**Product**
A magnetically levitated turbomolecular vacuum pump that rolls under an etch or deposition tool and bolts to the chamber valve.

**Why**
Chip makers need high vacuum without lubricant in the gas, and cannot stop a tool for pump care between overhauls.

**Performance**
- Nitrogen speed: at least 1,800 L/s
- Base pressure: 10⁻⁷ Pa
- 2,000 sccm of steady gas load, with backing pressure up to 200 Pa
- Full speed within 12 minutes on 1.2 kW of motor power

**Size and mass, with carrier**
- At most 550 mm high from the floor, on 520 × 480 mm
- At most 125 kg

**Fits**
- Inlet: JIS VG250, 350 mm outside, 12 holes of 15 mm on 320 mm
- Splinter screen in the inlet, fitted by the customer
- Exhaust KF25; nitrogen purge KF10
- Cooling water: 6 mm tubes, 3 bar, 5 to 25 °C
- Separate controller: one 55-pin (shell 23) and one 4-pin (shell 13) hermetic connector
- Tool frame: four 20 mm holes in a line 250 mm from the pump axis, at -148, -60, 60 and 180 mm along it; a 16 mm stud, 26 mm high, 209 mm from the axis at -62 mm

**Duty and safety**
- Upright, continuous; exhaust holds chlorine and fluorine compounds
- Carries a 32 kg valve on the inlet
- Survives an in-rush of air that puts 100 mbar across its inner parts
- If power fails, the rotor lands without wrecking the pump
- If the rotor bursts or seizes, nothing leaves the housing and the pump stays on its mountings
- The gas path strips for washing

**Business**
- 500 a year
- Factory cost: at most €10,000, without controller
- We are a vacuum equipment maker with machining, sheet metal, coil winding and clean assembly. Suppliers offer castings, forgings, mouldings, sintered parts, heat treatment, coatings and catalogue parts.

## Design

**What the gas asks for**

Blades work only while molecules fly freely between them. At 200 Pa nitrogen's free path is about 6.6 mm·Pa / 200 Pa = 0.03 mm, far below any blade gap, so an all-bladed pump fails at this backing pressure. I put a drag stage behind the blades: a smooth spinning skirt inside a helically grooved ring.

The inlet's throat is 254 mm across; below it the housing widens for a 300 mm rotor. At 27,000 rpm its tips run at 0.15 m × 2,827 rad/s = 424 m/s, close to nitrogen's own thermal speed. At 30,000 rpm stresses would rise by 23%. The rotor's bell, which I estimate at 260 MPa, would then reach 320 MPa, too near the 360 MPa at which the alloy yields at 120 °C.

Eight rotor rows alternate with seven stator rows. Rotor blades flatten from 45° at the inlet, where speed matters, to 20° at the last rows, where compression matters.

**Keeping it under the tool**

Motor and bearings could stand below the rotor. But their column overlaps the rotor by 196 mm, and placing it underneath would make the pump 682 mm high against the 550 allowed. So the rotor is a bell and the column stands inside it, with 3 mm between their walls. The pump is then 424 mm high on its carrier and 486 mm from the floor.

**Holding 12 kg on nothing**

Permanent-magnet rings could carry the shaft sideways, but cannot hold it stably on every axis and damp little. I control all five axes: two radial bearings of four wound poles each, and a thrust disc between two ring magnets. Gaps are 0.4 mm.

- Upward pull: 180 turns at 1.4 A across two gaps give 0.40 T; on 2,330 mm² of poles that is 145 N, against 118 N of weight. From rest the gap is 0.6 mm, and 2 A give 132 N.
- Sideways: 140 turns at 2 A give about 0.59 T, or 33 N on one 12 × 20 mm pole, before its neighbours add theirs.

Without current the shaft drops onto dry hybrid ceramic ball bearings after 0.15 mm sideways or 0.2 mm lengthwise, so the poles never meet. They need no grease.

A two-pole samarium-cobalt magnet under a titanium sleeve turns the shaft. At full speed 1,200 W is 0.42 Nm. With an estimated inertia of 0.067 kg m², run-up takes 0.067 × 2,827 / 0.42 = 450 s before gas and iron losses.

**The skirt's gap**

The drag stage leaks through the gap round the skirt, so I want it small; but the skirt grows. As a ring of 97 mm mean radius it carries 2,810 × 274² = 211 MPa and grows 0.29 mm. Heating by 100 K adds 0.23 mm and a landing takes 0.15 mm. A gap of 1.1 mm at the rim leaves 0.43 mm for tolerances and for shaft bending in a hard landing. At the top 0.95 mm is enough: even the rim's full 0.67 mm of movement would leave 0.28 mm. Eight grooves run 4 mm deep at the top and 1.5 mm at the outlet.

**A rotor in one piece**

The rotor is aluminium 7075-T6. A hand forging is roughed to a cup before hardening, so that it hardens through, then turned and milled on five axes. Forging dies would not pay at 500 a year. A 20 mm pilot sits in the steel shaft with 0.015 mm of interference. Aluminium inside steel tightens with heat and speed, so the rotor stays centred. Eight M5 bolts hold it.

**Stators that pay for the rotor**

Milled stators would put fourteen more five-axis pieces in each pump. The cost aim decides against them. Each half row is laser-slit from 5052 sheet and its blades are lifted in a die. The press cannot twist a blade, and I accept the small loss of pumping. Halves slide in from the sides after the rotor is fitted, and come out again for washing.

Turned aluminium spacers clamp the rims. If the casing pressed directly on this stack, fourteen thicknesses straying 0.03 mm each could lift it 0.42 mm off its seat. So the casing seats metal to metal on the base ring, and a 6 mm rubber ring across a 0.5 mm gap presses the stack with an estimated 6 kN. The valve's weight passes the stators by.

**When the rotor lets go**

The spinning set stores ½ × 0.067 × 2,827² = 270 kJ. Around the upper seven rotor rows stand 16.5 mm of aluminium spacer, then at least 11 mm of stainless casing; the last row and the skirt run inside the aluminium base ring. An aluminium casing would save about 24 kg, but the mass limit does not ask for that, and containment needs the steel.

A stop within 10 ms gives 0.067 × 2,827 / 0.01 = 19 kNm. Twelve M8 screws hold the drag stator and shear at about 34 kNm; four M12 bolts hold the pump to its carrier and shear at 4 × 84 mm² × 620 MPa × 0.16 m = 33 kNm. All are high-tensile.

**Gas, heat and wires**

Casing and ports are electropolished stainless. Aluminium in the gas path is nickel plated. Coils are potted in epoxy and stand in nitrogen, which enters the wiring chamber, rises through the column and leaves inside the bell. Coil heat goes down the aluminium column to two gun-drilled waterways that meet in the bottom cover. Signals, bearing currents and motor phases have separate wireways.

Column, base, base ring, cover and spacers are turned from wrought aluminium: at this volume a lathe programme costs less than casting tools, and leaves no pores to leak.

**Bought parts**

Touchdown bearings, O-rings, screws, pickups, temperature sensors, connectors, water elbows and castors come from catalogues.

**Order of assembly**

1. Shrink and bond targets, magnet and sleeve onto the shaft.
2. Wind and pot the cores; slide them into the column along a key rod.
3. Fit the upper thrust magnet, shaft, thrust disc, nut and lower magnet.
4. Bolt the column to the base; fit ports and connectors.
5. Add base ring, drag stator and rotor; balance in two planes, with the lower magnet out while the thrust disc is trimmed.
6. Build stators and spacers upward; lower the casing.
7. Close the cover and bolt the pump to its carrier.

**Check against the brief**

- Speed 1,800 L/s: to be tested; estimate 2,050.
- Base pressure 10⁻⁷ Pa: to be tested.
- 2,000 sccm and 200 Pa backing: to be tested. The drag stage should hold about 266 Pa cold without flow, but at full flow the last blade row stands in dense gas, so its drag and the rotor's temperature must be worked out first.
- Full speed in 12 minutes: to be tested; about 9 expected with losses.
- Height: met, 486 mm of 550. Floor: met, 461 × 426 mm of 520 × 480 with castors turned any way.
- Mass: met; 99 kg of pump and 15 kg of carrier make about 114 kg of 125.
- Inlet, screen seat, exhaust, purge, water, connectors and frame: met, with a 350 mm flange, 12 holes of 15 mm on 320 mm, a 270 mm screen ledge, KF25, KF10, 6 mm elbows, 55 and 4 pins, and the 20 mm holes and 16 × 26 mm stud where asked.
- 32 kg valve: met by the housing; 320 N on the stainless neck is under 0.1 MPa in direct load. Met by the castors too: on an uneven floor, with the wheels trailing toward the frame holes and 30° to the rear, one may carry 146 × (183 + 10) / 316 = 89 kg. Castors rated for 80 kg would fall 9 kg short, so all four are rated for 100 kg, at some extra cost.
- Lubricant-free gas path: met, as the touchdown bearings run dry too. Continuous duty and resistance to the exhaust over years: to be tested; the rotor's creep at 260 MPa and 120 °C has to be calculated before that.
- In-rush of 100 mbar: to be tested; the first stator row should see about 140 MPa, against a yield of 190.
- Landing after power failure: to be tested.
- Burst and seizure: to be tested. At 19 kNm each mounting bolt pushes with 30 kN on the carrier plate. On 5 mm of plate that would be 495 MPa, and the holes would stretch. So the plate keeps its full 10 mm under these bolts, which halves the pressure to about 250 MPa, and the bolts are 50 mm long; the seizure test must show that the holes hold. S235 yields at 235 MPa in plain tension, but a bolt hole bears more, as the metal round it gives support. The plate's four frame holes have only 8 mm of plate to the edge; whether they hold 19 kNm on the tool frame isn't worked out yet, and must be.
- Washing: met; the stators come out in halves.
- €10,000: not costed; the parts list must be priced before release. Pressed stators, turned housings and catalogue parts serve it.

design.py (build123d, millimetres) builds the pieces and their assembly, and ends with product, the parts list, where each made piece names the folder of its shop programs. Its other words: bodies: what moves as one, the first standing still; joins: how the copies of a body hold; joints: a tree, each at 0 in the pose drawn; rolls: how it runs on the floor; order: each copy with the way it comes from, and how far; show: about six seconds of the product at work; along: threaded on before the wire is fixed; in_place: wound, tied or threaded where it sits; carries: the load of its use; yearly: how many are made in a year; spec: the ratings, loads, sizes and flows of such a product; harnesses: wires and cables with their ends, holds and runs, cut to length; tolerances: datums, sizes and fits that matter, by piece. Part 1 of 2:

FILE: design.py
"""Magnetically levitated turbomolecular pump on its castor plate."""
from math import cos, pi, radians, sin, sqrt, tan

from build123d import *

# Heights (_Z) count from the top of the carrier plate; angles run anticlockwise from +x.

# Casing. Inlet: JIS B 2290 VG250, with its seal groove
INLET_Z, FLANGE_R, FLANGE_T, FLANGE_PCD = 424, 175, 15, 320
GROOVE_R, GROOVE_W, GROOVE_H = 137.5, 8, 5
THROAT_R, LEDGE_R, LEDGE_Z, THROAT_Z = 127, 135, 418, 376
NECK_R, NECK_Z, UPPER_R, SHOULDER_Z, LOWER_R, STEP_Z = 143, 379, 183, 362, 193, 280
CASING_BORE_R, CLAMP_Z, JOINT_Z, CASING_SCREW_R = 172, 356, 188, 184
# The casing seats on the base ring, metal to metal. A rubber ring under its shoulder presses the stators together
# with about 6 kN, and takes up what their stack strays
STACK_GAP, STACK_CORD, STACK_GROOVE_R, STACK_GROOVE = 0.5, 6, 154, (7.6, 4.2)
REGISTER_R = 169  # inside of the base ring's lip that centres the casing

# Base ring, base and cover
RIM_Z, COLLAR_R, COLLAR_Z, WAIST_R = 168, 153, 150, 148
DRUM_R, DRUM_Z, BASE_Z, COVER_Z = 175, 118, 66, 20
EXHAUST_R, CHAMBER_R, CHAMBER_Z = 126, 88, 46
RING_SEAL_R, COVER_SEAL_R = 135, 94
CORD, SEAL_W, SEAL_H = 4, 5.2, 3.05  # large O-rings, squeezed 24%
PORT_CORD, PORT_SEAL_W, PORT_SEAL_H = 2, 2.6, 1.5  # small O-rings, squeezed 25%
BOLT_R, BASE_SCREW_ANGLES = 160, (8, 49, 95, 126, 162)
FLAT_R, PORT_Z, PAD, PAD_HOLES, PAD_T, PAD_R, SPIGOT_R, SPIGOT_L = 172, 43, 42, 34, 5, 28.5, 14, 6
OUTLET_ANGLE, OUTLET_L, OUTLET_BORE = 210, 26, 22
PURGE_ANGLE, PURGE_Z, PURGE_L, PURGE_BORE, SPOT_R = 180, 38, 26, 6, 174
PURGE_COLLAR_R, PURGE_FLATS = 9, 17
# MIL-DTL-38999 shells 23 and 13: angle, flange, hole square, panel cut-out, barrel, pin pitch, pins in each row
CONNECTORS = {"Connector": (144, 42.9, 34.9, 35, 38, 3.3, (3, 6, 7, 8, 7, 8, 7, 6, 3)),
              "Motor connector": (60, 28.6, 23, 20, 22, 4.5, (1, 2, 1))}
SHELL_T = 3.2
THERMISTOR_AT, EARTH_AT = (79, 247.5), (79, 292.5)  # radius and angle
SENSOR_HEAD, LUG_T, WASHER_T = 3, 0.8, 1.2
WATER_ANGLES = (-23, 45)

# Carrier plate
PLATE_X, PLATE_Y, PLATE_T, PLATE_CORNER, FLOOR_Z = (-268, 182), (-170, 220), 10, 5, -62
FRAME_HOLES, FRAME_HOLE_D = [(-250, y) for y in (-148, -60, 60, 180)], 20
STUD_AT, STUD_R, STUD_H = (-209, -62), 8, 26
CASTOR_X, CASTOR_Y, CASTOR_HOLES = (-179, 143), (-133, 183), (52, 56)
LEFT_CASTORS, RIGHT_CASTORS = ([(x, y) for y in CASTOR_Y] for x in CASTOR_X)
WHEEL_R, TWIN_WHEEL_R, TRAIL = 20, 25, 20
REBATE_H, REBATE_R = 5, 7
REBATES = [((140, -170), 24, 40)]  # middle and sides; none under the mounting bolts, which need the full plate in a crash

# Rotor and blading. At 27,000 rpm the tips run at 424 m/s, and about 2,050 L/s of nitrogen are pumped
# The bell then carries 260 MPa and the edges of its bolt holes 265; its forging yields at 420, and at 360 when at 120 C
# The skirt's gap is close enough to hold 266 Pa of backing pressure. It widens toward the rim, which grows most at speed
# and swings furthest in a landing
TIP_R, HUB_R, RECESS_R, RECESS_Z, WEB_Z = 150, 49, 34, 309, 291
STUB_R, STUB_Z, BOSS_R, BOSS_Z, BALANCE_T, ROTOR_BOLT_R, ROTOR_BOLT_COUNT = 8.5, 333, 12.5, 317, 5, 20, 8
PILOT_R, PILOT_L, PILOT_FILLET = 10, 12, 3  # the rotor's pilot stands in the shaft, and tightens with speed and heat
PILOT_GRIP, TARGET_SHRINK, MAGNET_SHRINK = 0.015, 0.045, 0.09  # interference on the diameter
ROTOR_SEAL_R, BELL_GAP, BELL_ZS = 24.5, 3, (125, 175, 258)
RECESS_FILLET, HUB_FILLET, WEB_FILLET, BELL_FILLET = 5, 2, 10, 40
SKIRT_R, SKIRT_T, SKIRT_Z, SKIRT_GAPS = 100, 6, 78, (1.1, 0.95)
# underside, height, root radius, blades, angle, land at root and tip
ROTOR_ROWS = [(330, 22, 58, 16, 45, 9, 4), (299, 14, 66, 28, 35, 4, 1.5), (274, 10, 77, 36, 30, 4, 2),
              (252, 10, 77, 36, 27, 4.5, 2), (234, 7, 91, 36, 23, 4.5, 2), (217, 8, 91, 36, 20, 4, 2.5),
              (200, 8, 91, 36, 20, 4, 2.5), (184, 7, 103, 36, 20, 5, 2.5)]
# stator kind: heights of its rims, rotor hub radius there, blades in a half, angle, sheet
STATORS = {"inlet": ((316,), 54, 22, 40, 1.5), "upper": ((287,), 63, 23, 34, 1.5),
           "middle": ((265.5, 244), 74, 31, 27, 1.2), "lower": ((227, 210, 193), 88, 29, 20, 1.2)}
# each spoke flares into the clamped rim, so that a row bears 100 mbar of inrushing air and stays clear of the rotor
SPOKE, FLARE_W, FLARE_L, SLIT, BEND_R, HUB_GAP, INNER_RIM = 2.4, 8, 12, 1.2, 1.5, 1.5, 4
BLADE_END_R, SPACER_R, STATOR_R, NEST = 150, 152, 160, 3
STACK_Z = min(STATORS["lower"][0])
DRAG_R, DRAG_Z, DRAG_FLANGE_R, DRAG_FLANGE_Z = 116, 175, 136, 161  # a funnel above it gathers the last row's gas
DRAG_STARTS, DRAG_LEAD, DRAG_LAND, DRAG_ROOT, DRAG_DEPTHS = 8, 200, 28, 46, (1.5, 4)

# Column, cores and coils
# A radial pole pulls about 50 N at 2 A and 170 N at 4 A; the motor gives 0.43 Nm at 6 A, and full speed (117 V) in 9 minutes
# The pump runs upright. Its coils are sealed in resin against the process gas, and stand in purge gas
COLUMN_R, COLUMN_Z, FOOT_R, FOOT_Z, COLUMN_FLANGE_Z = 64, 274, 70, 62, 76
CORE_R, SLEEVE_R, WIREWAY_R, WIREWAY_D = 56, 53, 47.5, 9
WIREWAYS = BEARING_WAY, SIGNAL_WAY, MOTOR_WAY = 45, 225, 315  # angles: each kind of lead has its own
KEY_AT, KEY_D, KEY_HOLE_D, KEY_Z, KEY_L = (45, 135), 4, 4.1, 93, 180  # a rod through column, cores and upper yoke lines them up
RESIN_R, RESIN_SKIN, LEAD_OUT_D, BEAD, BEAD_ANGLE = 42.5, 0.8, 2.4, 3, 190
TARGET_R, MAGNET_GAP, TOUCH_GAP, TOUCH_END_GAP = 22, 0.4, 0.15, 0.2
SENSOR_H, BEARING_H, MOTOR_H, SHORT_SLEEVE, LONG_SLEEVE = 5, 20, 30, 12, 18
POLE_W, SLOT_R, COIL_R, COIL_L, BEARING_BUILD, SENSOR_BUILD = 12, 41, 25, 13, 6, 2.5
MOTOR_BORE_R, MOTOR_SLOTS, MOTOR_SLOT_R, TOOTH_W, END_TURNS = 23, 12, (25, 37), 5.5, 10
END_TURNS_R = 41
YOKE_Z = 100
LOWER_SENSOR_Z = YOKE_Z + SHORT_SLEEVE
LOWER_BEARING_Z = LOWER_SENSOR_Z + SENSOR_H + SHORT_SLEEVE
MOTOR_Z = LOWER_BEARING_Z + BEARING_H + LONG_SLEEVE
UPPER_BEARING_Z = MOTOR_Z + MOTOR_H + LONG_SLEEVE
UPPER_SENSOR_Z = UPPER_BEARING_Z + BEARING_H + SHORT_SLEEVE

# Shaft, touchdown and axial bearings. 1.4 A in the upper yoke carry the 12 kg that spin, 2 A lift them off
UPPER_TOUCH, LOWER_TOUCH = (22.5, 34, 12), (10, 16, 7)  # radii and width: sizes 6909 and 6804
TOUCH_Z, LANDING_R, RETAINER_T, NIP = 81, 11.7, 2, 0.1  # the outer rings stand proud, so that their retainers clamp them
UPPER_LIP_R, LOWER_LIP_R = 31, 14.5  # shoulders and retainers bear on the outer rings only
TOUCH_TOP_Z = TOUCH_Z + 2 * LOWER_TOUCH[2]
TARGET_SEAT_R, SHAFT_R, UPPER_SEAT_R = 15.5, 16, 16.5  # stepped, so that each ring is tight on its own seat only
SEAT_Z, TARGET_H, SHAFT_SPACER_H, MAGNET_R = 108, 44, 15, 20.5
SEAT_TOP_Z = SEAT_Z + 2 * (TARGET_H + SHAFT_SPACER_H) + MOTOR_H
UPPER_POLE_Z, DISC_R, DISC_T = 78, 40, 8
DISC_Z = UPPER_POLE_Z - MAGNET_GAP - DISC_T
LOWER_POLE_Z = DISC_Z - MAGNET_GAP
AXIAL_COIL_R, AXIAL_COIL_H, AXIAL_GROOVE_H = (24, 35), 10, 11
YOKE_FOOT_Z, HOLDER_Z, SPEED_R, PICKUP_L = 48, 42, 12, 7
GAP_RING_R, GAP_RING_Z = (41, 44), LOWER_POLE_Z - 2
DRAW = 0.4  # left open over the lower yoke's flange, so that its screws clamp the cores
NUT_Z, NUT_R, NUT_FLATS, NUT_FLAT_H = 50, 14.5, 19, 8
LOCK_NUT_R, LOCK_NUT_H, LOCK_NUT_FLATS = 21, 7, 38
SHAFT_FLANGE_R, SHAFT_FLANGE_Z, DISC_SEAT_R, TRIM_R = 30, 279, 7, 29

# Turned threads: diameter, pitch, start and end along the piece
PURGE_THREAD = (10, 1, -18, -PORT_SEAL_H - 2)
NUT_THREAD, LOCK_THREAD = (12, 1, DISC_Z - 12, DISC_Z + 0.5), (30, 1.5, SEAT_Z - 8, SEAT_Z + 1)

UP, DOWN, QUARTERS = (0, 0, 1), (0, 0, -1), (0, 90, 180, 270)
ON_PLANE = (Align.CENTER, Align.CENTER, Align.MIN)


def polar(r, angle, z=0):
    return r * cos(radians(angle)), r * sin(radians(angle)), z


def circle(r, count, z, start=0):
    return [polar(r, start + 360 * i / count, z) for i in range(count)]


def port(r, angle, z):
    """A plane on the side of the drum that faces outward."""
    return Plane(polar(r, angle, z), x_dir=polar(1, angle + 90), z_dir=polar(1, angle))


def corners(w, h, z=0, centre=(0, 0)):
    return [(centre[0] + i * w / 2, centre[1] + j * h / 2, z) for i, j in ((-1, -1), (1, -1), (1, 1), (-1, 1))]


def plain(places, along, d, depth, **more):
    return dict(holes=places, along=along, d=d, depth=depth, **more)


def tapped(places, along, size, length, depth=None, pitch=None, **more):
    pitch = pitch or {3: 0.5, 4: 0.7, 5: 0.8, 6: 1, 8: 1.25, 10: 1.5, 12: 1.75}[size]
    return plain(places, along, round(size - pitch, 1), depth or length + 3 * pitch,
                 tap=size, tap_depth=length, pitch=pitch, **more)


def section(points):
    """Half section about z. A point is (r, z), (r, z, chamfer) or (r, z, 0, radius)."""
    with BuildSketch() as sketch:
        Polygon(*[p[:2] for p in points], align=None)
        for r, z, *size in points:
            if any(size):
                corner = sketch.vertices().sort_by_distance((r, z))[0]
                (chamfer if size[0] else fillet)(corner, size[-1])
    return Plane.XZ * sketch.sketch


def drill(*patterns):
    """Cuts hole patterns into the part being built; threads stand at their major diameter."""
    for h in patterns:
        r, depth = h["d"] / 2, h["depth"]
        mouth, start = h.get("tap", h["d"]) / 2, h.get("counterbore", (0, 0))
        shape = [(0, 0), (start[0] / 2, 0), (start[0] / 2, start[1])] if start[0] else [(0, 0)]
        shape += [(mouth, start[1])]
        if h.get("tap_depth", depth) < depth:
            shape += [(mouth, h["tap_depth"]), (r, h["tap_depth"]), (r, depth)]
        else:
            shape += [(mouth, depth)]
        hole = revolve(section(shape + [(0, depth + r / tan(radians(59)))]), Axis.Z, mode=Mode.PRIVATE)
        with Locations(*[Plane(p, z_dir=h["along"]) for p in h["holes"]]):
            add(hole, mode=Mode.SUBTRACT)


def turned(profile, *patterns):
    with BuildPart() as piece:
        revolve(section(profile), Axis.Z)
        drill(*patterns)
    return piece.part


def ring(inner, outer, height, edge=0.5):
    return [(inner, 0, edge), (outer, 0, edge), (outer, height, edge), (inner, height, edge)]


def threaded(d, pitch, start, end):
    """An outside thread from its chamfer to the back of its relief."""
    root = d / 2 - 0.7 * pitch
    return [(d / 2, start, 0.7 * pitch), (d / 2, end), (root, end), (root, end + 2 * pitch)]


def groove(r, z, w, h):
    """A groove in a face that looks up, as met going inward."""
    return [(r + w, z), (r + w, z - h), (r, z - h), (r, z)]


# ---------------------------------------------------------------- housing
CASING = [(CASING_BORE_R, JOINT_Z, 0.5), (LOWER_R, JOINT_Z, 1), (LOWER_R, STEP_Z),
          (UPPER_R, STEP_Z + 7), (UPPER_R, SHOULDER_Z), (NECK_R, NECK_Z), (NECK_R, INLET_Z - FLANGE_T, 0, 2),
          (FLANGE_R, INLET_Z - FLANGE_T, 0.5), (FLANGE_R, INLET_Z, 1), *groove(GROOVE_R, INLET_Z, GROOVE_W, GROOVE_H),
          (LEDGE_R, INLET_Z), (LEDGE_R, LEDGE_Z), (THROAT_R, LEDGE_Z, 0.5), (THROAT_R + 6, THROAT_Z),
          (SPACER_R, CLAMP_Z + 8), (SPACER_R, CLAMP_Z), (CASING_BORE_R, CLAMP_Z)]
INLET_HOLES = plain(circle(FLANGE_PCD / 2, 12, INLET_Z, 15), DOWN, 15, FLANGE_T + 1)
# the pump stands with its inlet open: splinter screen and inlet seal are fitted when it is bolted to its valve
SCREEN_TAPS = tapped(circle((THROAT_R + LEDGE_R) / 2, 6, LEDGE_Z, 30), DOWN, 3, 6)
CASING_TAPS = tapped(circle(CASING_SCREW_R, 24, JOINT_Z, 7.5), UP, 8, 18)


def make_casing():
    return turned(CASING, INLET_HOLES, SCREEN_TAPS, CASING_TAPS)


def base_screws(z):
    return [polar(BOLT_R, a + side, z) for side in (0, 180) for a in BASE_SCREW_ANGLES]


BASE_RING = [(EXHAUST_R, BASE_Z, 0.5), (DRUM_R, BASE_Z, 1), (DRUM_R, DRUM_Z, 1), (WAIST_R, DRUM_Z, 0, 7),
             (WAIST_R, COLLAR_Z), (COLLAR_R, COLLAR_Z + 5), (COLLAR_R, RIM_Z, 0, 2), (LOWER_R, RIM_Z, 1),
             (LOWER_R, JOINT_Z, 1), *groove(CASING_BORE_R - 0.1, JOINT_Z, SEAL_W, SEAL_H)[:3], (CASING_BORE_R - 0.1, STACK_Z, 0.5),
             (REGISTER_R, STACK_Z), (REGISTER_R, STACK_Z - NEST), (STATOR_R, STACK_Z - NEST), (STATOR_R, STACK_Z),
             (SPACER_R, STACK_Z), (SPACER_R, DRAG_Z + 6), (DRAG_FLANGE_R + 0.5, DRAG_Z), (DRAG_FLANGE_R + 0.5, DRAG_FLANGE_Z),
             (DRAG_R, DRAG_FLANGE_Z, 1), (DRAG_R, SKIRT_Z, 1), (EXHAUST_R, SKIRT_Z)]
CASING_SCREWS = plain(CASING_TAPS["holes"], DOWN, 9, JOINT_Z - RIM_Z + 1)
RING_TAPS = tapped(base_screws(BASE_Z), UP, 10, 22, DRUM_Z - BASE_Z + 1)
DRAG_TAPS = tapped(circle((DRAG_R + DRAG_FLANGE_R) / 2, 12, DRAG_FLANGE_Z), DOWN, 8, 18)


def make_base_ring():
    return turned(BASE_RING, CASING_SCREWS, RING_TAPS, DRAG_TAPS)


OUTLET, PURGE = port(FLAT_R, OUTLET_ANGLE, PORT_Z), port(SPOT_R, PURGE_ANGLE, PURGE_Z)
SOCKETS = {name: port(FLAT_R, sizes[0], PORT_Z) for name, sizes in CONNECTORS.items()}
PADS = {"Port": (OUTLET, 2 * SPIGOT_R), **{name: (SOCKETS[name], sizes[3]) for name, sizes in CONNECTORS.items()}}  # flat, spigot
WATER = [port(SPOT_R, a, COVER_Z / 2) for a in WATER_ANGLES]
BASE = [(CHAMBER_R, COVER_Z, 1), (DRUM_R, COVER_Z, 0.3), (DRUM_R, BASE_Z, 1), *groove(RING_SEAL_R, BASE_Z, SEAL_W, SEAL_H),
        (EXHAUST_R - 0.03, BASE_Z), (EXHAUST_R - 0.03, BASE_Z + 4, 0.5), (EXHAUST_R - 5, BASE_Z + 4),
        (EXHAUST_R - 5, BASE_Z), (FOOT_R, BASE_Z, 1), (FOOT_R, CHAMBER_Z, 1), (CHAMBER_R, CHAMBER_Z)]
BASE_SCREWS = plain(base_screws(COVER_Z), UP, 11, BASE_Z - COVER_Z + 1, counterbore=(18, 14))
COLUMN_TAPS = tapped(circle(79, 8, BASE_Z), DOWN, 6, 12)
COVER_TAPS = tapped(circle(112, 6, COVER_Z, 10), UP, 6, 14)
# the mounting bolts pass the cover and shear at 33 kNm; a crash that stops the rotor in 10 ms gives 19
MOUNT_TAPS = tapped([polar(BOLT_R, a, COVER_Z) for a in (255, 285, 75, 105)], UP, 12, 24)
# face, diameter, depth: gas and cable ways, spigot and O-ring seats
BASE_BORES = [(OUTLET, OUTLET_BORE, 68), (*PADS["Port"], SPIGOT_L + 1), *[(*PADS[name], FLAT_R - CHAMBER_R + 3) for name in SOCKETS],
              *[(face, d + 2 * PORT_SEAL_W, PORT_SEAL_H) for face, d in PADS.values()],
              (PURGE.offset(2), 20, 2), (PURGE, 10 + 2 * PORT_SEAL_W, PORT_SEAL_H)]
PURGE_TAP = tapped([tuple(PURGE.origin)], tuple(-PURGE.z_dir), PURGE_THREAD[0], 20, SPOT_R - CHAMBER_R + 1, PURGE_THREAD[1])
THERMISTOR_TAP = tapped([polar(*THERMISTOR_AT, CHAMBER_Z)], UP, 5, 10)
EARTH_TAP = tapped([polar(*EARTH_AT, CHAMBER_Z)], UP, 5, 10)


def pad_taps(face, square, size, length):
    return tapped([tuple(face.from_local_coords(p)) for p in corners(square, square)], tuple(-face.z_dir), size, length)


OUTLET_TAPS = pad_taps(OUTLET, PAD_HOLES, 4, 9)
CONNECTOR_TAPS = [pad_taps(SOCKETS[name], sizes[2], 3, 7) for name, sizes in CONNECTORS.items()]
BASE_HOLES = [BASE_SCREWS, COLUMN_TAPS, COVER_TAPS, MOUNT_TAPS, THERMISTOR_TAP, EARTH_TAP, PURGE_TAP, OUTLET_TAPS,
              *CONNECTOR_TAPS, plain([polar(108, OUTLET_ANGLE, BASE_Z)], DOWN, 24, BASE_Z - PORT_Z + 4)]


def make_base():
    with BuildPart() as base:
        revolve(section(BASE), Axis.Z)
        for face, _ in PADS.values():
            split(bisect_by=face, keep=Keep.BOTTOM)
        for face, d, depth in BASE_BORES:
            with BuildSketch(face):
                Circle(d / 2)
            extrude(amount=-depth, mode=Mode.SUBTRACT)
        drill(*BASE_HOLES)
    return base.part


COVER = [(0, 0), (DRUM_R, 0, 0.5), (DRUM_R, COVER_Z, 0.3), *groove(COVER_SEAL_R, COVER_Z, SEAL_W, SEAL_H), (0, COVER_Z)]
COVER_SCREWS = plain([(x, y, 0) for x, y, _ in COVER_TAPS["holes"]], UP, 6.6, COVER_Z + 1, counterbore=(11, 7))
MOUNT_HOLES = plain([(x, y, 0) for x, y, _ in MOUNT_TAPS["holes"]], UP, 13.5, COVER_Z + 1)
# two drillings that meet under the column
WATERWAYS = [tapped([tuple(f.origin)], tuple(-f.z_dir), 9.73, 10, SPOT_R + 3, pitch=0.907) for f in WATER]  # G1/8
WATER_SPOT_D = 17


def make_cover():
    with BuildPart() as cover:
        revolve(section(COVER), Axis.Z)
        with Locations(*WATER):
            Cylinder(WATER_SPOT_D / 2, 2, align=ON_PLANE, mode=Mode.SUBTRACT)
        drill(COVER_SCREWS, MOUNT_HOLES, *WATERWAYS)
    return cover.part


def kf_end(z, rim, recess, tube, bore):
    """ISO 2861 clamp flange, from its diameters: rim 3 thick, back at 15 degrees, recess 2.5 deep."""
    back = z - 3 - (rim - tube) / 2 * tan(radians(15))
    return [(tube / 2, PAD_T), (tube / 2, back), (rim / 2, z - 3), (rim / 2, z),
            (recess / 2, z), (recess / 2, z - 2.5), (bore / 2, z - 2.5)]


OUTLET_PORT = [(OUTLET_BORE / 2, -SPIGOT_L), (SPIGOT_R - 0.05, -SPIGOT_L, 0.5), (SPIGOT_R - 0.05, 0), (PAD_R, 0), (PAD_R, PAD_T),
               *kf_end(OUTLET_L, 40, 26.2, 25.4, OUTLET_BORE)]  # KF25
PAD_CLEARANCE = plain(corners(PAD_HOLES, PAD_HOLES), UP, 4.5, PAD_T + 0.5)
PURGE_PORT = [(PURGE_BORE / 2, PURGE_THREAD[2]), *threaded(*PURGE_THREAD), (5, -PORT_SEAL_H), (5, 0),
              (PURGE_COLLAR_R, 0), (PURGE_COLLAR_R, PAD_T), *kf_end(PURGE_L, 30, 12.2, 14, PURGE_BORE)]  # KF10


def cut_flats(across, z, height, count=2):
    with Locations((0, 0, z)), PolarLocations(across / 2 + 10, count):
        Box(20, 60, height, align=ON_PLANE, mode=Mode.SUBTRACT)


def make_outlet_port():
    with BuildPart() as outlet:
        revolve(section(OUTLET_PORT), Axis.Z)
        cut_flats(PAD, 0, PAD_T, 4)
        drill(PAD_CLEARANCE)
    return outlet.part


def make_purge_port():
    with BuildPart() as purge:
        revolve(section(PURGE_PORT), Axis.Z)
        cut_flats(PURGE_FLATS, 0, PAD_T)
    return purge.part


# ---------------------------------------------------------------- pumping stages
def rotor_profile():
    hubs = [hub for rims, hub, *_ in STATORS.values() for _ in rims] + [SKIRT_R]
    top, pilot = ROTOR_ROWS[0][0] + ROTOR_ROWS[0][1], PILOT_R + PILOT_GRIP / 2
    points = [(RECESS_R, RECESS_Z, 0, RECESS_FILLET), (RECESS_R, top + 1.5, 1), (HUB_R, top + 1.5)]
    for (z, h, *_), above, below in zip(ROTOR_ROWS, [HUB_R] + hubs, hubs):
        points += [(above, z + h, 0, HUB_FILLET if z + h < top else 0), (TIP_R, z + h), (TIP_R, z), (below, z, 0, HUB_FILLET)]
    bell, inside, (low, middle, high) = COLUMN_R + BELL_GAP, SKIRT_R - SKIRT_T, BELL_ZS
    return points + [(SKIRT_R, SKIRT_Z), (inside, SKIRT_Z), (inside, low, 0, BELL_FILLET), (bell, middle, 0, BELL_FILLET),
                     (bell, high, 0, WEB_FILLET), (RECESS_R + 1, WEB_Z, 0, WEB_FILLET), (pilot, WEB_Z, 0, PILOT_FILLET),
                     (pilot, WEB_Z - PILOT_L, 1), (0, WEB_Z - PILOT_L), (0, STUB_Z), (STUB_R, STUB_Z, 1), (STUB_R, BOSS_Z, 0, 1),
                     (BOSS_R, BOSS_Z, 0.5), (BOSS_R, RECESS_Z, 0, HUB_FILLET)]


ROTOR = rotor_profile()
ROTOR_HOLES = plain(circle(ROTOR_BOLT_R, ROTOR_BOLT_COUNT, RECESS_Z), DOWN, 5.5, RECESS_Z - WEB_Z + 1)
# takes a lifting eye, or a screw that jacks the rotor off its shaft; it also vents the room under the pilot
LIFTING_TAP = tapped([(0, 0, STUB_Z)], DOWN, 10, 20, STUB_Z - WEB_Z + PILOT_L + 1)


def blade_gap(z, height, root, count, angle, root_land, tip_land):
    """The slanted gap between two blades. Upper edges lead: the rotor turns clockwise, seen from the inlet."""
    reach = TIP_R + 5
    near, far = root * tan(pi / count) - root_land / 2, reach * tan(pi / count) - tip_land / 2
    slope = (far - near) / (reach - root)
    with BuildPart() as gap:
        with BuildSketch(Plane.XY.offset(z + height / 2)) as plan:
            Polygon((root - near / slope, 0), (reach, -far), (reach, far), align=None)
            fillet(plan.vertices().sort_by(Axis.X)[0], near * (sqrt(1 + slope ** 2) + slope))
        lean = (0, -cos(radians(angle)), sin(radians(angle)))
        extrude(amount=(height / 2 + 0.5) / lean[2], dir=lean, both=True)
    return gap.part


def make_rotor():
    with BuildPart() as rotor:
        revolve(section(ROTOR), Axis.Z)
        drill(ROTOR_HOLES, LIFTING_TAP)
        for row in ROTOR_ROWS:
            gap = blade_gap(*row)
            with PolarLocations(0, row[3]):
                add(gap, mode=Mode.SUBTRACT)
    return rotor.part


def stator_layout(kind):
    """Inner radius, the angles of the spokes, and the plans of one window and of its blade beside a spoke on x."""
    _, hub, count, angle, _ = STATORS[kind]
    pitch, inner, knee = 180 / (count + 0.8), hub + HUB_GAP, BLADE_END_R - FLARE_L

    def plan(slit, tilt):
        root, tip = inner + INNER_RIM + slit, BLADE_END_R + SLIT - slit
        return [(root, 0), (tip, 0), *[(x, (x * tan(radians(pitch)) - SPOKE - flare - slit) * cos(radians(tilt)))
                                       for x, flare in ((tip, FLARE_W), (knee, 0), (root, 0))]]

    return inner, [pitch * (i + 0.55) for i in range(count)], plan(0, 0), plan(SLIT, angle)


def blade_ramp(kind, level, margin=0):
    """All that lies under one face of a stator blade: level 0 is its underside, 1 its top."""
    *_, angle, sheet = STATORS[kind]
    a, low, r = radians(angle), level * sheet, BEND_R + (1 - level) * sheet
    y, z = r * sin(a), low + r * (1 - cos(a))
    with BuildPart() as ramp:
        with BuildSketch(Plane.YZ):
            with BuildLine():
                RadiusArc((0, low), (y, z), -r)
                Polyline((y, z), (y + 20, z + 20 * tan(a)), (y + 20, -1), (0, -1), (0, low))
            make_face()
        extrude(amount=STATOR_R, dir=(1, 0, 0))
        with BuildSketch(Plane.XY.offset(-1)):
            Polygon(*stator_layout(kind)[3], align=None)
            if margin:
                offset(amount=margin, kind=Kind.INTERSECTION)
        extrude(amount=30, mode=Mode.INTERSECT)
    return ramp.part


def stator_frame(kind):
    inner, spokes, window, _ = stator_layout(kind)
    with BuildPart() as frame:
        with BuildSketch():
            Circle(STATOR_R - 0.1)
            Circle(inner, mode=Mode.SUBTRACT)
            split(bisect_by=Plane.ZX.offset(0.1))
            with Locations(*[Rot(Z=a) for a in spokes]):
                Polygon(*window, align=None, mode=Mode.SUBTRACT)
        extrude(amount=STATORS[kind][4])
    return frame.part


def make_stator(kind):
    # a press lifts each blade from a spoke along its edge, as it cannot twist one on two necks
    blade = blade_ramp(kind, 1) - blade_ramp(kind, 0)
    with BuildPart() as half:
        add(stator_frame(kind))
        with Locations(*[Rot(Z=a) for a in stator_layout(kind)[1]]):
            add(blade)
    return half.part


RIMS = sorted(z for rims, *_ in STATORS.values() for z in rims)


def spacer_profile(kind):
    """The ring that stands on a stator of this kind; its lip nests over the ring below."""
    z = STATORS[kind][0][-1] + STATORS[kind][4]
    h, outer = min(above for above in RIMS + [CLAMP_Z - STACK_GAP] if above > z) - z, REGISTER_R - 0.5
    top = ([(outer, h, 1), *groove(STACK_GROOVE_R, h, *STACK_GROOVE)] if kind == "inlet" else
           [(outer, h - NEST, 0.5), (STATOR_R, h - NEST), (STATOR_R, h)])
    return [(SPACER_R, 0), (STATOR_R + 0.06, 0), (STATOR_R + 0.06, -NEST, 0.5), (outer, -NEST, 0.5), *top, (SPACER_R, h)]


def make_spacer(kind):
    return turned(spacer_profile(kind))


DRAG_BORE = [(SKIRT_R + gap, z) for gap, z in zip(SKIRT_GAPS, (SKIRT_Z, DRAG_Z))]
DRAG_OUTSIDE = [(DRAG_R - 0.03, SKIRT_Z, 1), (DRAG_R - 0.03, DRAG_FLANGE_Z), (DRAG_FLANGE_R, DRAG_FLANGE_Z, 0.5),
                (DRAG_FLANGE_R, DRAG_Z, 0.5)]
DRAG_SCREWS = plain([(x, y, DRAG_Z) for x, y, _ in DRAG_TAPS["holes"]], DOWN, 9, DRAG_Z - DRAG_FLANGE_Z + 1, counterbore=(14, 8.5))


def make_drag_stator():
    """Right-hand grooves that grow shallower toward the outlet."""
    length = DRAG_Z - SKIRT_Z
    low, high = (r + depth for (r, _), depth in zip(DRAG_BORE, DRAG_DEPTHS))
    with BuildSketch(Plane.XY.offset(SKIRT_Z)) as land:
        Polygon((SKIRT_R - 1, -DRAG_LAND / 2), (high + 1, -DRAG_ROOT / 2), (high + 1, DRAG_ROOT / 2),
                (SKIRT_R - 1, DRAG_LAND / 2), align=None)
    rib = Solid.extrude_linear_with_rotation(land.sketch.face(), (0, 0, SKIRT_Z), (0, 0, length), 360 * length / DRAG_LEAD)
    with BuildPart() as drag:
        revolve(section([(low, SKIRT_Z), *DRAG_OUTSIDE, (high, DRAG_Z)]), Axis.Z)
        with PolarLocations(0, DRAG_STARTS, 10):
            add(rib)
        revolve(section([(0, SKIRT_Z), *DRAG_BORE, (0, DRAG_Z)]), Axis.Z, mode=Mode.SUBTRACT)
        drill(DRAG_SCREWS)
    return drag.part


# ---------------------------------------------------------------- shaft
def shaft_grinds(stock=0):
    """Ground in one holding: disc seat, lower journal and their shoulders; the three stepped seats and the upper journal."""
    disc, lower, middle, upper = (r + stock for r in (DISC_SEAT_R - 0.005, TARGET_SEAT_R + TARGET_SHRINK / 2, SHAFT_R - 0.01,
                                                      UPPER_SEAT_R + TARGET_SHRINK / 2))
    low, high = (touch[0] - TOUCH_GAP + stock for touch in (LOWER_TOUCH, UPPER_TOUCH))
    under, over, first, second, top = (z - stock for z in (TOUCH_Z - TOUCH_END_GAP, TOUCH_TOP_Z + TOUCH_END_GAP,
                                                           SEAT_Z + TARGET_H + 1, SEAT_TOP_Z - TARGET_H + 1, SEAT_TOP_Z))
    return ([(disc, threaded(*NUT_THREAD)[-1][1]), (disc, under), (low, under), (low, over), (LANDING_R, over)],
            [(lower, threaded(*LOCK_THREAD)[-1][1] + 1.5 + 3 * stock), (lower, first), (middle, first + 2), (middle, second),
             (upper, second + 2), (upper, top), (high, top), (high, SHAFT_FLANGE_Z)])


def shaft_profile(stock=0):
    """From the foot: M12 x 1, disc seat, lower journal, M30 x 1.5, seats, upper journal, flange."""
    foot, lock, (journal, seats) = threaded(*NUT_THREAD), threaded(*LOCK_THREAD), shaft_grinds(stock)
    return [(0, foot[0][1]), *foot, *journal, (LANDING_R, lock[0][1]), *lock, (lock[0][0], lock[-1][1]), *seats,
            (SHAFT_FLANGE_R, SHAFT_FLANGE_Z, 0.5), (SHAFT_FLANGE_R, WEB_Z + stock, 0.5 + stock), (0, WEB_Z + stock)]


SHAFT_TAPS = tapped(circle(ROTOR_BOLT_R, ROTOR_BOLT_COUNT, WEB_Z), DOWN, 5, 7.5, 9)
PILOT_SEAT = plain([(0, 0, WEB_Z)], DOWN, 2 * PILOT_R, PILOT_L + 2, counterbore=(2 * (PILOT_R + PILOT_FILLET), PILOT_FILLET))


def cut_ring(inner, outer, z, height):
    extrude(Pos(0, 0, z) * Face(Wire.make_circle(outer), [Wire.make_circle(inner)]), height, dir=UP, mode=Mode.SUBTRACT)


def make_shaft():
    with BuildPart() as shaft:
        revolve(section(shaft_profile()), Axis.Z)
        cut_ring(ROTOR_SEAL_R, ROTOR_SEAL_R + PORT_SEAL_W, WEB_Z - PORT_SEAL_H, PORT_SEAL_H)
        drill(SHAFT_TAPS, PILOT_SEAT)
    return shaft.part


# its underside is relieved from the bolt holes outward, which vents them
BALANCE_RING = [(BOSS_R + 0.02, 0, HUB_FILLET), (ROTOR_BOLT_R + 2, 0, 0.2), (ROTOR_BOLT_R + 2, 1), (RECESS_R - 1, 1, 1.5),
                (RECESS_R - 1, BALANCE_T, 0.5), (BOSS_R + 0.02, BALANCE_T, 0.5)]
ROTOR_BOLTS = plain(circle(ROTOR_BOLT_R, ROTOR_BOLT_COUNT, BALANCE_T), DOWN, 5.5, BALANCE_T + 0.5)
# Two trim planes, one on each side of the radial bearings: the balance ring from the inlet, the thrust disc from below
BALANCE_TAPS = tapped(circle(TRIM_R, 24, BALANCE_T, 7.5), DOWN, 3, BALANCE_T + 1)
DISC_TAPS = tapped(circle(TRIM_R, 12, 0), UP, 4, DISC_T + 1.5, DISC_T + 2.6)
SHAFT_SPACER = ring(SHAFT_R, TARGET_R, SHAFT_SPACER_H, 0.3)
MAGNET = ring(SHAFT_R + 0.005, MAGNET_R + MAGNET_SHRINK / 2, MOTOR_H, 0.3)
MAGNET_SLEEVE = ring(MAGNET_R, TARGET_R, MOTOR_H, 0.3)
LOCK_NUT = ring(LOCK_THREAD[0] / 2, LOCK_NUT_R, LOCK_NUT_H, 0.3)
HUB_H = TOUCH_Z - TOUCH_END_GAP - DISC_Z
THRUST_DISC = [(DISC_SEAT_R, 0, 0.3), (DISC_R, 0, 0.3), (DISC_R, DISC_T, 0.3), (LANDING_R, DISC_T),
               (LANDING_R, HUB_H), (DISC_SEAT_R, HUB_H, 0.5)]
SHAFT_NUT = [(0, NUT_Z), (NUT_R, NUT_Z, 0.3), (NUT_R, DISC_Z, 0.3), (0, DISC_Z)]
NUT_TAP = tapped([(0, 0, DISC_Z)], DOWN, NUT_THREAD[0], 13.5, 15.1, pitch=NUT_THREAD[1])


def make_balance_ring():
    return turned(BALANCE_RING, ROTOR_BOLTS, BALANCE_TAPS)


def make_target(seat):
    return turned(ring(seat, TARGET_R, TARGET_H, 0))


def make_shaft_spacer():
    return turned(SHAFT_SPACER)


def make_magnet():
    return turned(MAGNET)


def make_magnet_sleeve():
    return turned(MAGNET_SLEEVE)


def make_lock_nut():
    with BuildPart() as nut:
        revolve(section(LOCK_NUT), Axis.Z)
        cut_flats(LOCK_NUT_FLATS, 0, LOCK_NUT_H / 2)
    return nut.part


def make_thrust_disc():
    return turned(THRUST_DISC, DISC_TAPS)


def make_shaft_nut():
    """Its closed end faces the axial pickup; its two flats pass the speed pickup."""
    with BuildPart() as nut:
        revolve(section(SHAFT_NUT), Axis.Z)
        cut_flats(NUT_FLATS, NUT_Z, NUT_FLAT_H)
        drill(NUT_TAP)
    return nut.part


# ---------------------------------------------------------------- column, bearings and motor
CORES_TOP_Z, UPPER_TOUCH_Z = UPPER_SENSOR_Z + SENSOR_H, COLUMN_Z + NIP - UPPER_TOUCH[2]
COLUMN = [(CORE_R, FOOT_Z, 0.5), (FOOT_R - 0.02, FOOT_Z, 0.5), (FOOT_R - 0.02, BASE_Z), (CHAMBER_R, BASE_Z, 0.5),
          (CHAMBER_R, COLUMN_FLANGE_Z, 0.5), (COLUMN_R, COLUMN_FLANGE_Z), (COLUMN_R, COLUMN_Z, 17),
          (UPPER_TOUCH[1], COLUMN_Z, 0.3), (UPPER_TOUCH[1], UPPER_TOUCH_Z), (UPPER_LIP_R, UPPER_TOUCH_Z),
          (UPPER_LIP_R, CORES_TOP_Z + 5), (SLEEVE_R, CORES_TOP_Z + 5), (SLEEVE_R, CORES_TOP_Z), (CORE_R, CORES_TOP_Z)]
COLUMN_SCREWS = plain(COLUMN_TAPS["holes"], UP, 6.6, COLUMN_FLANGE_Z - BASE_Z + 0.5)
UPPER_RETAINER_TAPS = tapped(circle(39.5, 4, COLUMN_Z), DOWN, 3, 7)
YOKE_TAPS = tapped(circle(62.5, 4, FOOT_Z, 22.5), UP, 5, 11, 12.3)
KEY_HOLE = plain([polar(*KEY_AT, COLUMN_Z)], DOWN, KEY_HOLE_D, 18)


def make_column():
    return turned(COLUMN, COLUMN_SCREWS, UPPER_RETAINER_TAPS, YOKE_TAPS, KEY_HOLE)


def make_key_rod():
    return turned(ring(0, KEY_D / 2, KEY_L, 0))


FIT_R = CORE_R - 0.03  # of all that slides into the column
GAP_RING = ring(*GAP_RING_R, UPPER_POLE_Z - GAP_RING_Z, 0.5)


def make_gap_ring():
    return turned(GAP_RING)


def sleeve_profile(height):
    return ring(SLEEVE_R, FIT_R, height, 0.3)


def make_sleeve(height):
    return turned(sleeve_profile(height))


def slots(inner, outer, count, tooth):
    with BuildSketch() as room:
        Circle(outer)
        Circle(inner, mode=Mode.SUBTRACT)
        with PolarLocations(outer / 2 + 1, count):
            Rectangle(outer, tooth, mode=Mode.SUBTRACT)
    return room.sketch


def core(height, bore, room, stock):
    with BuildPart() as stack:
        with BuildSketch(Plane.XY.offset(-stock)):
            Circle(FIT_R + stock)
            Circle(bore - stock, mode=Mode.SUBTRACT)
            add(room, mode=Mode.SUBTRACT)
            with Locations(*[polar(WIREWAY_R, a) for a in WIREWAYS]):
                Circle(WIREWAY_D / 2, mode=Mode.SUBTRACT)
            with Locations(polar(*KEY_AT)):
                Circle(KEY_HOLE_D / 2, mode=Mode.SUBTRACT)
        extrude(amount=height + 2 * stock)
    return stack.part


def make_pole_core(height, stock=0):
    """Radial bearing or sensor: four wound poles, with a return pole between each two."""
    return core(height, TARGET_R + MAGNET_GAP, slots(TARGET_R - 1, SLOT_R, 8, POLE_W), stock)


def make_pole_coil(height, build, play=0.1):
    with BuildPart() as coil:
        with BuildSketch():
            RectangleRounded(POLE_W + 2 * build, height + 2 * build, build)
            Rectangle(POLE_W + play, height + play, mode=Mode.SUBTRACT)
        extrude(amount=COIL_L)
    return coil.part


def resin(bore, height, build):
    """Half section of the resin round a wound core; the poles stand a little proud of it."""
    return section([(r, z - build - RESIN_SKIN) for r, z, _ in ring(bore + 0.2, RESIN_R, height + 2 * (build + RESIN_SKIN))])


def make_pole_potting(height, build):
    stack, coil = make_pole_core(height), make_pole_coil(height, build, -1)
    with BuildPart() as potting:
        revolve(resin(TARGET_R + MAGNET_GAP, height, build), Axis.Z)
        add(stack, mode=Mode.SUBTRACT)
        with Locations(*[port(COIL_R, a, height / 2) for a in QUARTERS]):
            add(coil, mode=Mode.SUBTRACT)
        with Locations(*[port(COIL_R + COIL_L, a, -build / 2) for a in QUARTERS]):  # the room that the leads fill
            Cylinder(LEAD_OUT_D / 2, 10, mode=Mode.SUBTRACT)
    return potting.part


def make_motor_core(stock=0):
    with BuildSketch() as room:
        add(slots(*MOTOR_SLOT_R, MOTOR_SLOTS, TOOTH_W))
        with PolarLocations(MOTOR_BORE_R + 1, MOTOR_SLOTS, 180 / MOTOR_SLOTS):
            Rectangle(4, 2.5)
    return core(MOTOR_H, MOTOR_BORE_R, room.sketch, stock)


def make_motor_winding():
    inner, outer = MOTOR_SLOT_R
    with BuildPart() as winding:
        extrude(slots(inner + 0.2, outer - 0.2, MOTOR_SLOTS, TOOTH_W + 0.4), MOTOR_H)
        with BuildSketch(Plane.XY.offset(-END_TURNS), Plane.XY.offset(MOTOR_H)):
            Circle(END_TURNS_R)
            Circle(inner - 0.5, mode=Mode.SUBTRACT)
        extrude(amount=END_TURNS)
    return winding.part


BEAD_SEAT = port(END_TURNS_R, BEAD_ANGLE, -END_TURNS / 2)  # of the winding's thermistor


def make_motor_potting():
    inserts = [make_motor_core(), make_motor_winding()]
    with BuildPart() as potting:
        revolve(resin(MOTOR_BORE_R, MOTOR_H, END_TURNS), Axis.Z)
        cut_ring(MOTOR_SLOT_R[0], CORE_R, 0, MOTOR_H)
        add(inserts, mode=Mode.SUBTRACT)
        with Locations(BEAD_SEAT):
            Cylinder(BEAD / 2, 2 * BEAD, mode=Mode.SUBTRACT)
        with Locations(port(END_TURNS_R, MOTOR_WAY, -END_TURNS / 2)):  # the room that the leads fill
            Cylinder(3, 6, mode=Mode.SUBTRACT)
    return potting.part


RETAINER_Z = TOUCH_TOP_Z - NIP
UPPER_YOKE = [(LOWER_LIP_R, UPPER_POLE_Z), (FIT_R, UPPER_POLE_Z, 0.3), (FIT_R, YOKE_Z, 0.3), (26, YOKE_Z, 0.3),
              (26, RETAINER_Z), (LOWER_TOUCH[1], RETAINER_Z, 0.3), (LOWER_TOUCH[1], TOUCH_Z), (LOWER_LIP_R, TOUCH_Z)]
LOWER_YOKE = [(15.5, YOKE_FOOT_Z, 0.3), (FOOT_R - 2, YOKE_FOOT_Z, 0.5), (FOOT_R - 2, FOOT_Z - DRAW, 0.5),
              (FIT_R, FOOT_Z - DRAW), (FIT_R, GAP_RING_Z, 0.3), (GAP_RING_R[0] - 0.05, GAP_RING_Z),
              (GAP_RING_R[0] - 0.05, LOWER_POLE_Z, 0.3), (15.5, LOWER_POLE_Z)]
LEAD_AT = (31, BEARING_WAY)
LOWER_RETAINER_TAPS = tapped(circle(20.5, 4, RETAINER_Z), DOWN, 3, 7)
HOLDER_TAPS = tapped(circle(20, 3, YOKE_FOOT_Z, 60), UP, 3, 6)
YOKE_SCREWS = plain(YOKE_TAPS["holes"], DOWN, 5.5, FOOT_Z - YOKE_FOOT_Z + 0.5)
UPPER_YOKE_HOLES = [plain([polar(*KEY_AT, YOKE_Z)], DOWN, KEY_D + 0.5, YOKE_Z - KEY_Z + 2),
                    plain([polar(*LEAD_AT, YOKE_Z)], DOWN, 6, 12), LOWER_RETAINER_TAPS]
LOWER_YOKE_HOLES = [plain([polar(*LEAD_AT, YOKE_FOOT_Z)], UP, 6, 11), HOLDER_TAPS]


def yoke(profile, groove_z, holes):
    """Its wireways are open to the rim, so that it slides out past the column's leads."""
    with BuildPart() as pot:
        revolve(section(profile), Axis.Z)
        cut_ring(*AXIAL_COIL_R, groove_z, AXIAL_GROOVE_H)
        with BuildSketch():
            for a in WIREWAYS:
                SlotCenterPoint(polar(FOOT_R, a), polar(WIREWAY_R, a), WIREWAY_D)
        extrude(amount=YOKE_Z, mode=Mode.SUBTRACT)
        drill(*holes)
    return pot.part


def make_upper_yoke():
    return yoke(UPPER_YOKE, UPPER_POLE_Z, UPPER_YOKE_HOLES)


def make_lower_yoke():
    return yoke(LOWER_YOKE, LOWER_POLE_Z - AXIAL_GROOVE_H, LOWER_YOKE_HOLES + [YOKE_SCREWS])


def make_axial_coil():
    return turned(ring(AXIAL_COIL_R[0] + 0.2, AXIAL_COIL_R[1] - 0.2, AXIAL_COIL_H))


def make_axial_potting():
    return turned(ring(*AXIAL_COIL_R, AXIAL_GROOVE_H - AXIAL_COIL_H, 0))


# inner radius, outer radius, screws
UPPER_RETAINER, LOWER_RETAINER = (UPPER_LIP_R, 45, UPPER_RETAINER_TAPS), (LOWER_LIP_R, 25, LOWER_RETAINER_TAPS)
RETAINER_HOLE_D = 3.4


def make_retainer(inner, outer, taps):
    with BuildPart() as retainer:
        with BuildSketch():
            Circle(outer)
            Circle(inner, mode=Mode.SUBTRACT)
            with Locations(*[p[:2] for p in taps["holes"]]):
                Circle(RETAINER_HOLE_D / 2, mode=Mode.SUBTRACT)
        extrude(amount=RETAINER_T)
    return retainer.part


HOLDER = [(0, HOLDER_Z), (25, HOLDER_Z, 0.5), (25, YOKE_FOOT_Z, 0.5), (0, YOKE_FOOT_Z)]
HOLDER_SCREWS = plain([(x, y, HOLDER_Z) for x, y, _ in HOLDER_TAPS["holes"]], UP, 3.4, YOKE_FOOT_Z - HOLDER_Z + 0.5)
AXIAL_TAP = tapped([(0, 0, HOLDER_Z)], UP, 8, 8, 9.5, pitch=1)
SPEED_TAP = tapped([(SPEED_R, 0, HOLDER_Z)], UP, 5, 7, pitch=0.5)


def make_pickup_holder():
    return turned(HOLDER, HOLDER_SCREWS, AXIAL_TAP, SPEED_TAP)


# ---------------------------------------------------------------- carrier
CASTOR_TAPS = tapped([p for c in LEFT_CASTORS for p in corners(*CASTOR_HOLES, -PLATE_T, c)], UP, 6, PLATE_T + 2, PLATE_T + 3.5)
SPARE_TAP = tapped([(170, -136, -PLATE_T)], UP, 6, PLATE_T + 2, PLATE_T + 3.5)
STUD_HOLE, STUD_TAP = plain([(*STUD_AT, -PLATE_T)], UP, 8.5, PLATE_T + 1), tapped([(0, 0, 0)], UP, 8, 13)
PLATE_HOLES = [(FRAME_HOLE_D, FRAME_HOLES), (10.5, RIGHT_CASTORS), (MOUNT_HOLES["d"], [p[:2] for p in MOUNT_HOLES["holes"]])]
STUD = [(0, 0), (STUD_R, 0, 0.3), (STUD_R, STUD_H, 1.5), (0, STUD_H)]


def make_plate():
    with BuildPart() as plate:
        with BuildSketch():
            with Locations((PLATE_X[0], PLATE_Y[0])):
                RectangleRounded(PLATE_X[1] - PLATE_X[0], PLATE_Y[1] - PLATE_Y[0], PLATE_CORNER, align=Align.MIN)
            for d, places in PLATE_HOLES:
                with Locations(*places):
                    Circle(d / 2, mode=Mode.SUBTRACT)
        extrude(amount=-PLATE_T)
        with BuildSketch(Plane.XY.offset(-PLATE_T)):
            for middle, w, h in REBATES:
                with Locations(middle):
                    RectangleRounded(w, h, REBATE_R)
        extrude(amount=REBATE_H, mode=Mode.SUBTRACT)
        drill(CASTOR_TAPS, SPARE_TAP, STUD_HOLE)
    return plate.part


def make_stud():
    return turned(STUD, STUD_TAP)


# ---------------------------------------------------------------- bought parts
def hexagon(across, z, height, mode=Mode.ADD):
    plan = Face(Wire.make_polygon(circle(across / sqrt(3), 6, z)))
    extrude(plan, height, dir=UP, mode=mode)


def make_screw(d, length, vent=0):
    """ISO 4762; a vented one is drilled through."""
    head, key = {3: (5.5, 2.5), 4: (7, 3), 5: (8.5, 4), 6: (10, 5), 8: (13, 6), 10: (16, 8)}[d]
    with BuildPart() as screw:
        revolve(section([(vent / 2, -length), (d / 2, -length, d / 10), (d / 2, 0), (head / 2, 0), (head / 2, d, d / 10),
                         (vent / 2, d)]), Axis.Z)
        hexagon(key, d / 2, d, Mode.SUBTRACT)
    return screw.part


def make_hex_body(d, length, across, height):
    """A threaded shank under a hexagon: ISO 4017 bolt, pickups, thermistor."""
    with BuildPart() as body:
        revolve(section([(0, -length), (d / 2, -length, 0.5), (d / 2, 0), (0, 0)]), Axis.Z)
        hexagon(across, 0, height)
    return body.part


def make_nut():
    """ISO 7040 M10, with a nylon insert."""
    with BuildPart() as nut:
        revolve(section([(5, 0), (9.3, 0, 1.2), (9.3, 8.4, 1.2), (5, 8.4)]), Axis.Z)
        hexagon(16, 0, 8.4, Mode.INTERSECT)
        revolve(section([(5, 8.4), (7.5, 8.4), (7.5, 11.4, 1.1), (5, 11.4)]), Axis.Z)
    return nut.part


def make_spring_washer():
    """DIN 6796 M5, as it lies when tightened."""
    return turned(ring(2.65, 5.5, WASHER_T, 0))


def make_o_ring(r, cord):
    with BuildPart() as seal:
        Torus(r + cord / 2, cord / 2)
    return seal.part


def make_touchdown(inner, outer, width):
    race = (outer - inner) * 0.3
    a, b, c, d = ring(inner, outer, width, 0.3)
    shield = (inner + race, outer - inner - 2 * race)
    return turned([a, *groove(shield[0], 0, shield[1], -0.5)[::-1], b, c, *groove(shield[0], width, shield[1], 0.5), d])


def make_bead():
    return turned(ring(0, BEAD / 2, BEAD, 0))


def pins(name):
    *_, pitch, rows = CONNECTORS[name]
    return [((len(rows) // 2 - row) * pitch * sqrt(3) / 2, (i - (n - 1) / 2) * pitch) for row, n in enumerate(rows) for i in range(n)]


def make_connector(name):
    """Hermetic receptacle."""
    _, flange, square, cutout, barrel, *_ = CONNECTORS[name]
    back, front = cutout / 2 - 0.1, barrel / 2
    with BuildPart() as connector:
        revolve(section([(0, -SPIGOT_L), (back, -SPIGOT_L, 0.5), (back, 0), (front, 0), (front, 23, 0.5), (front - 3, 23),
                         (front - 3, 8), (0, 8)]), Axis.Z)
        with BuildSketch():
            RectangleRounded(flange, flange, 2.5)
        extrude(amount=SHELL_T)
        drill(plain(corners(square, square), UP, 3.4, SHELL_T + 0.5))
        with Locations(*[(x, y, 8) for x, y in pins(name)]):
            Cylinder(0.5, 8, align=ON_PLANE)
    return connector.part


def make_elbow():
    with BuildPart() as elbow:
        with Locations((0, 0, -8)):
            Cylinder(9.73 / 2, 20, align=ON_PLANE)  # G1/8
        hexagon(14, 0, 5)
        with Locations((0, 0, 14)):
            Cylinder(8, 17, rotation=(90, 0, 0))
        with Locations(Plane.YZ.shift_origin((0, 0, 14))):
            Cylinder(6, 20, align=ON_PLANE)
            Cylinder(3, 20, align=ON_PLANE, mode=Mode.SUBTRACT)
        Cylinder(2.75, 35, mode=Mode.SUBTRACT)
    return elbow.part


CASTOR_PLATE_T, RACE_R, RACE_Z, AXLE_R = 2.5, 25, -14, 4
BARREL_R, BARREL_Z, STEM_Z = 9.5, -33, 18
AXLE_Z, TWIN_AXLE_Z = FLOOR_Z + WHEEL_R, FLOOR_Z + TWIN_WHEEL_R

def make_castor_plate():
    with BuildPart() as plate:
        with BuildSketch(Plane.XY.offset(-PLATE_T)):
            RectangleRounded(CASTOR_HOLES[0] + 14, CASTOR_HOLES[1] + 14, 6)
            with GridLocations(*CASTOR_HOLES, 2, 2):
                Circle(3.3, mode=Mode.SUBTRACT)
        extrude(amount=-CASTOR_PLATE_T)
        with Locations((0, 0, RACE_Z)):
            Cylinder(RACE_R - 3, -PLATE_T - RACE_Z, align=ON_PLANE)
    return plate.part


def make_castor_fork():
    with BuildPart() as fork:
        revolve(section([(0, RACE_Z - 6), (RACE_R, RACE_Z - 6), (RACE_R, RACE_Z, 0, 2), (0, RACE_Z)]), Axis.Z)
        with BuildSketch(Plane.YZ.offset(-18), Plane.YZ.offset(15.5)):
            Polygon((-16, RACE_Z - 4), (TRAIL - 7, AXLE_Z - 6), (TRAIL + 7, AXLE_Z - 6), (TRAIL + 7, AXLE_Z),
                    (16, RACE_Z - 4), align=None)
        extrude(amount=CASTOR_PLATE_T)
        with Locations((0, TRAIL, AXLE_Z)):
            Cylinder(AXLE_R, 38, rotation=(0, 90, 0))
    return fork.part


def make_castor_stem():
    return turned([(0, BARREL_Z), (BARREL_R, BARREL_Z, 0, 3), (BARREL_R, -PLATE_T), (5, -PLATE_T), (5, STEM_Z, 1), (0, STEM_Z)])


def make_castor_yoke():
    with BuildPart() as body:
        with Locations((0, TRAIL, TWIN_AXLE_Z)):
            Cylinder(TWIN_WHEEL_R - 4, 14, rotation=(0, 90, 0))
            Cylinder(AXLE_R + 0.05, 14, rotation=(0, 90, 0), mode=Mode.SUBTRACT)
        add(make_castor_stem(), mode=Mode.SUBTRACT)
    return body.part


def make_wheel():
    return turned([(AXLE_R + 0.05, -15), (WHEEL_R, -15, 0, 3), (WHEEL_R, 15, 0, 3), (AXLE_R + 0.05, 15)])


def make_twin_wheel():
    half = [(AXLE_R, 7.2), (6, 7.2), (6, 10.5), (TWIN_WHEEL_R, 10.5, 0, 1), (TWIN_WHEEL_R, 21, 0, 5), (0, 21)]
    return turned([(r, -z, *more) for r, z, *more in half[::-1]] + half)


SCREWS = {"Casing screw": (8, 35), "Base screw": (10, 50), "Cover screw": (6, 25), "Column screw": (6, 20),
          "Drag screw": (8, 20), "Yoke screw": (5, 25), "Port screw": (4, 12),
          "Retainer screw": (3, 8), "Holder screw": (3, 10), "Castor screw": (6, 10), "Connector screw": (3, 8),
          "Earth screw": (5, 10), "Stud screw": (8, 20)}
SEALS = {"Casing O-ring": (CASING_BORE_R, CORD), "Base O-ring": (RING_SEAL_R, CORD), "Cover O-ring": (COVER_SEAL_R, CORD),
         "Stack O-ring": (STACK_GROOVE_R, STACK_CORD), "Rotor O-ring": (ROTOR_SEAL_R, PORT_CORD), "Purge O-ring": (5, PORT_CORD),
         **{f"{name} O-ring": (d / 2, PORT_CORD) for name, (_, d) in PADS.items()}}
ROTOR_BOLT_L = 30
SENSOR_ZS, BEARING_ZS = (UPPER_SENSOR_Z, LOWER_SENSOR_Z), (UPPER_BEARING_Z, LOWER_BEARING_Z)

if __name__ == "__main__":
    PUMP = Pos(0, 0, -FLOOR_Z)
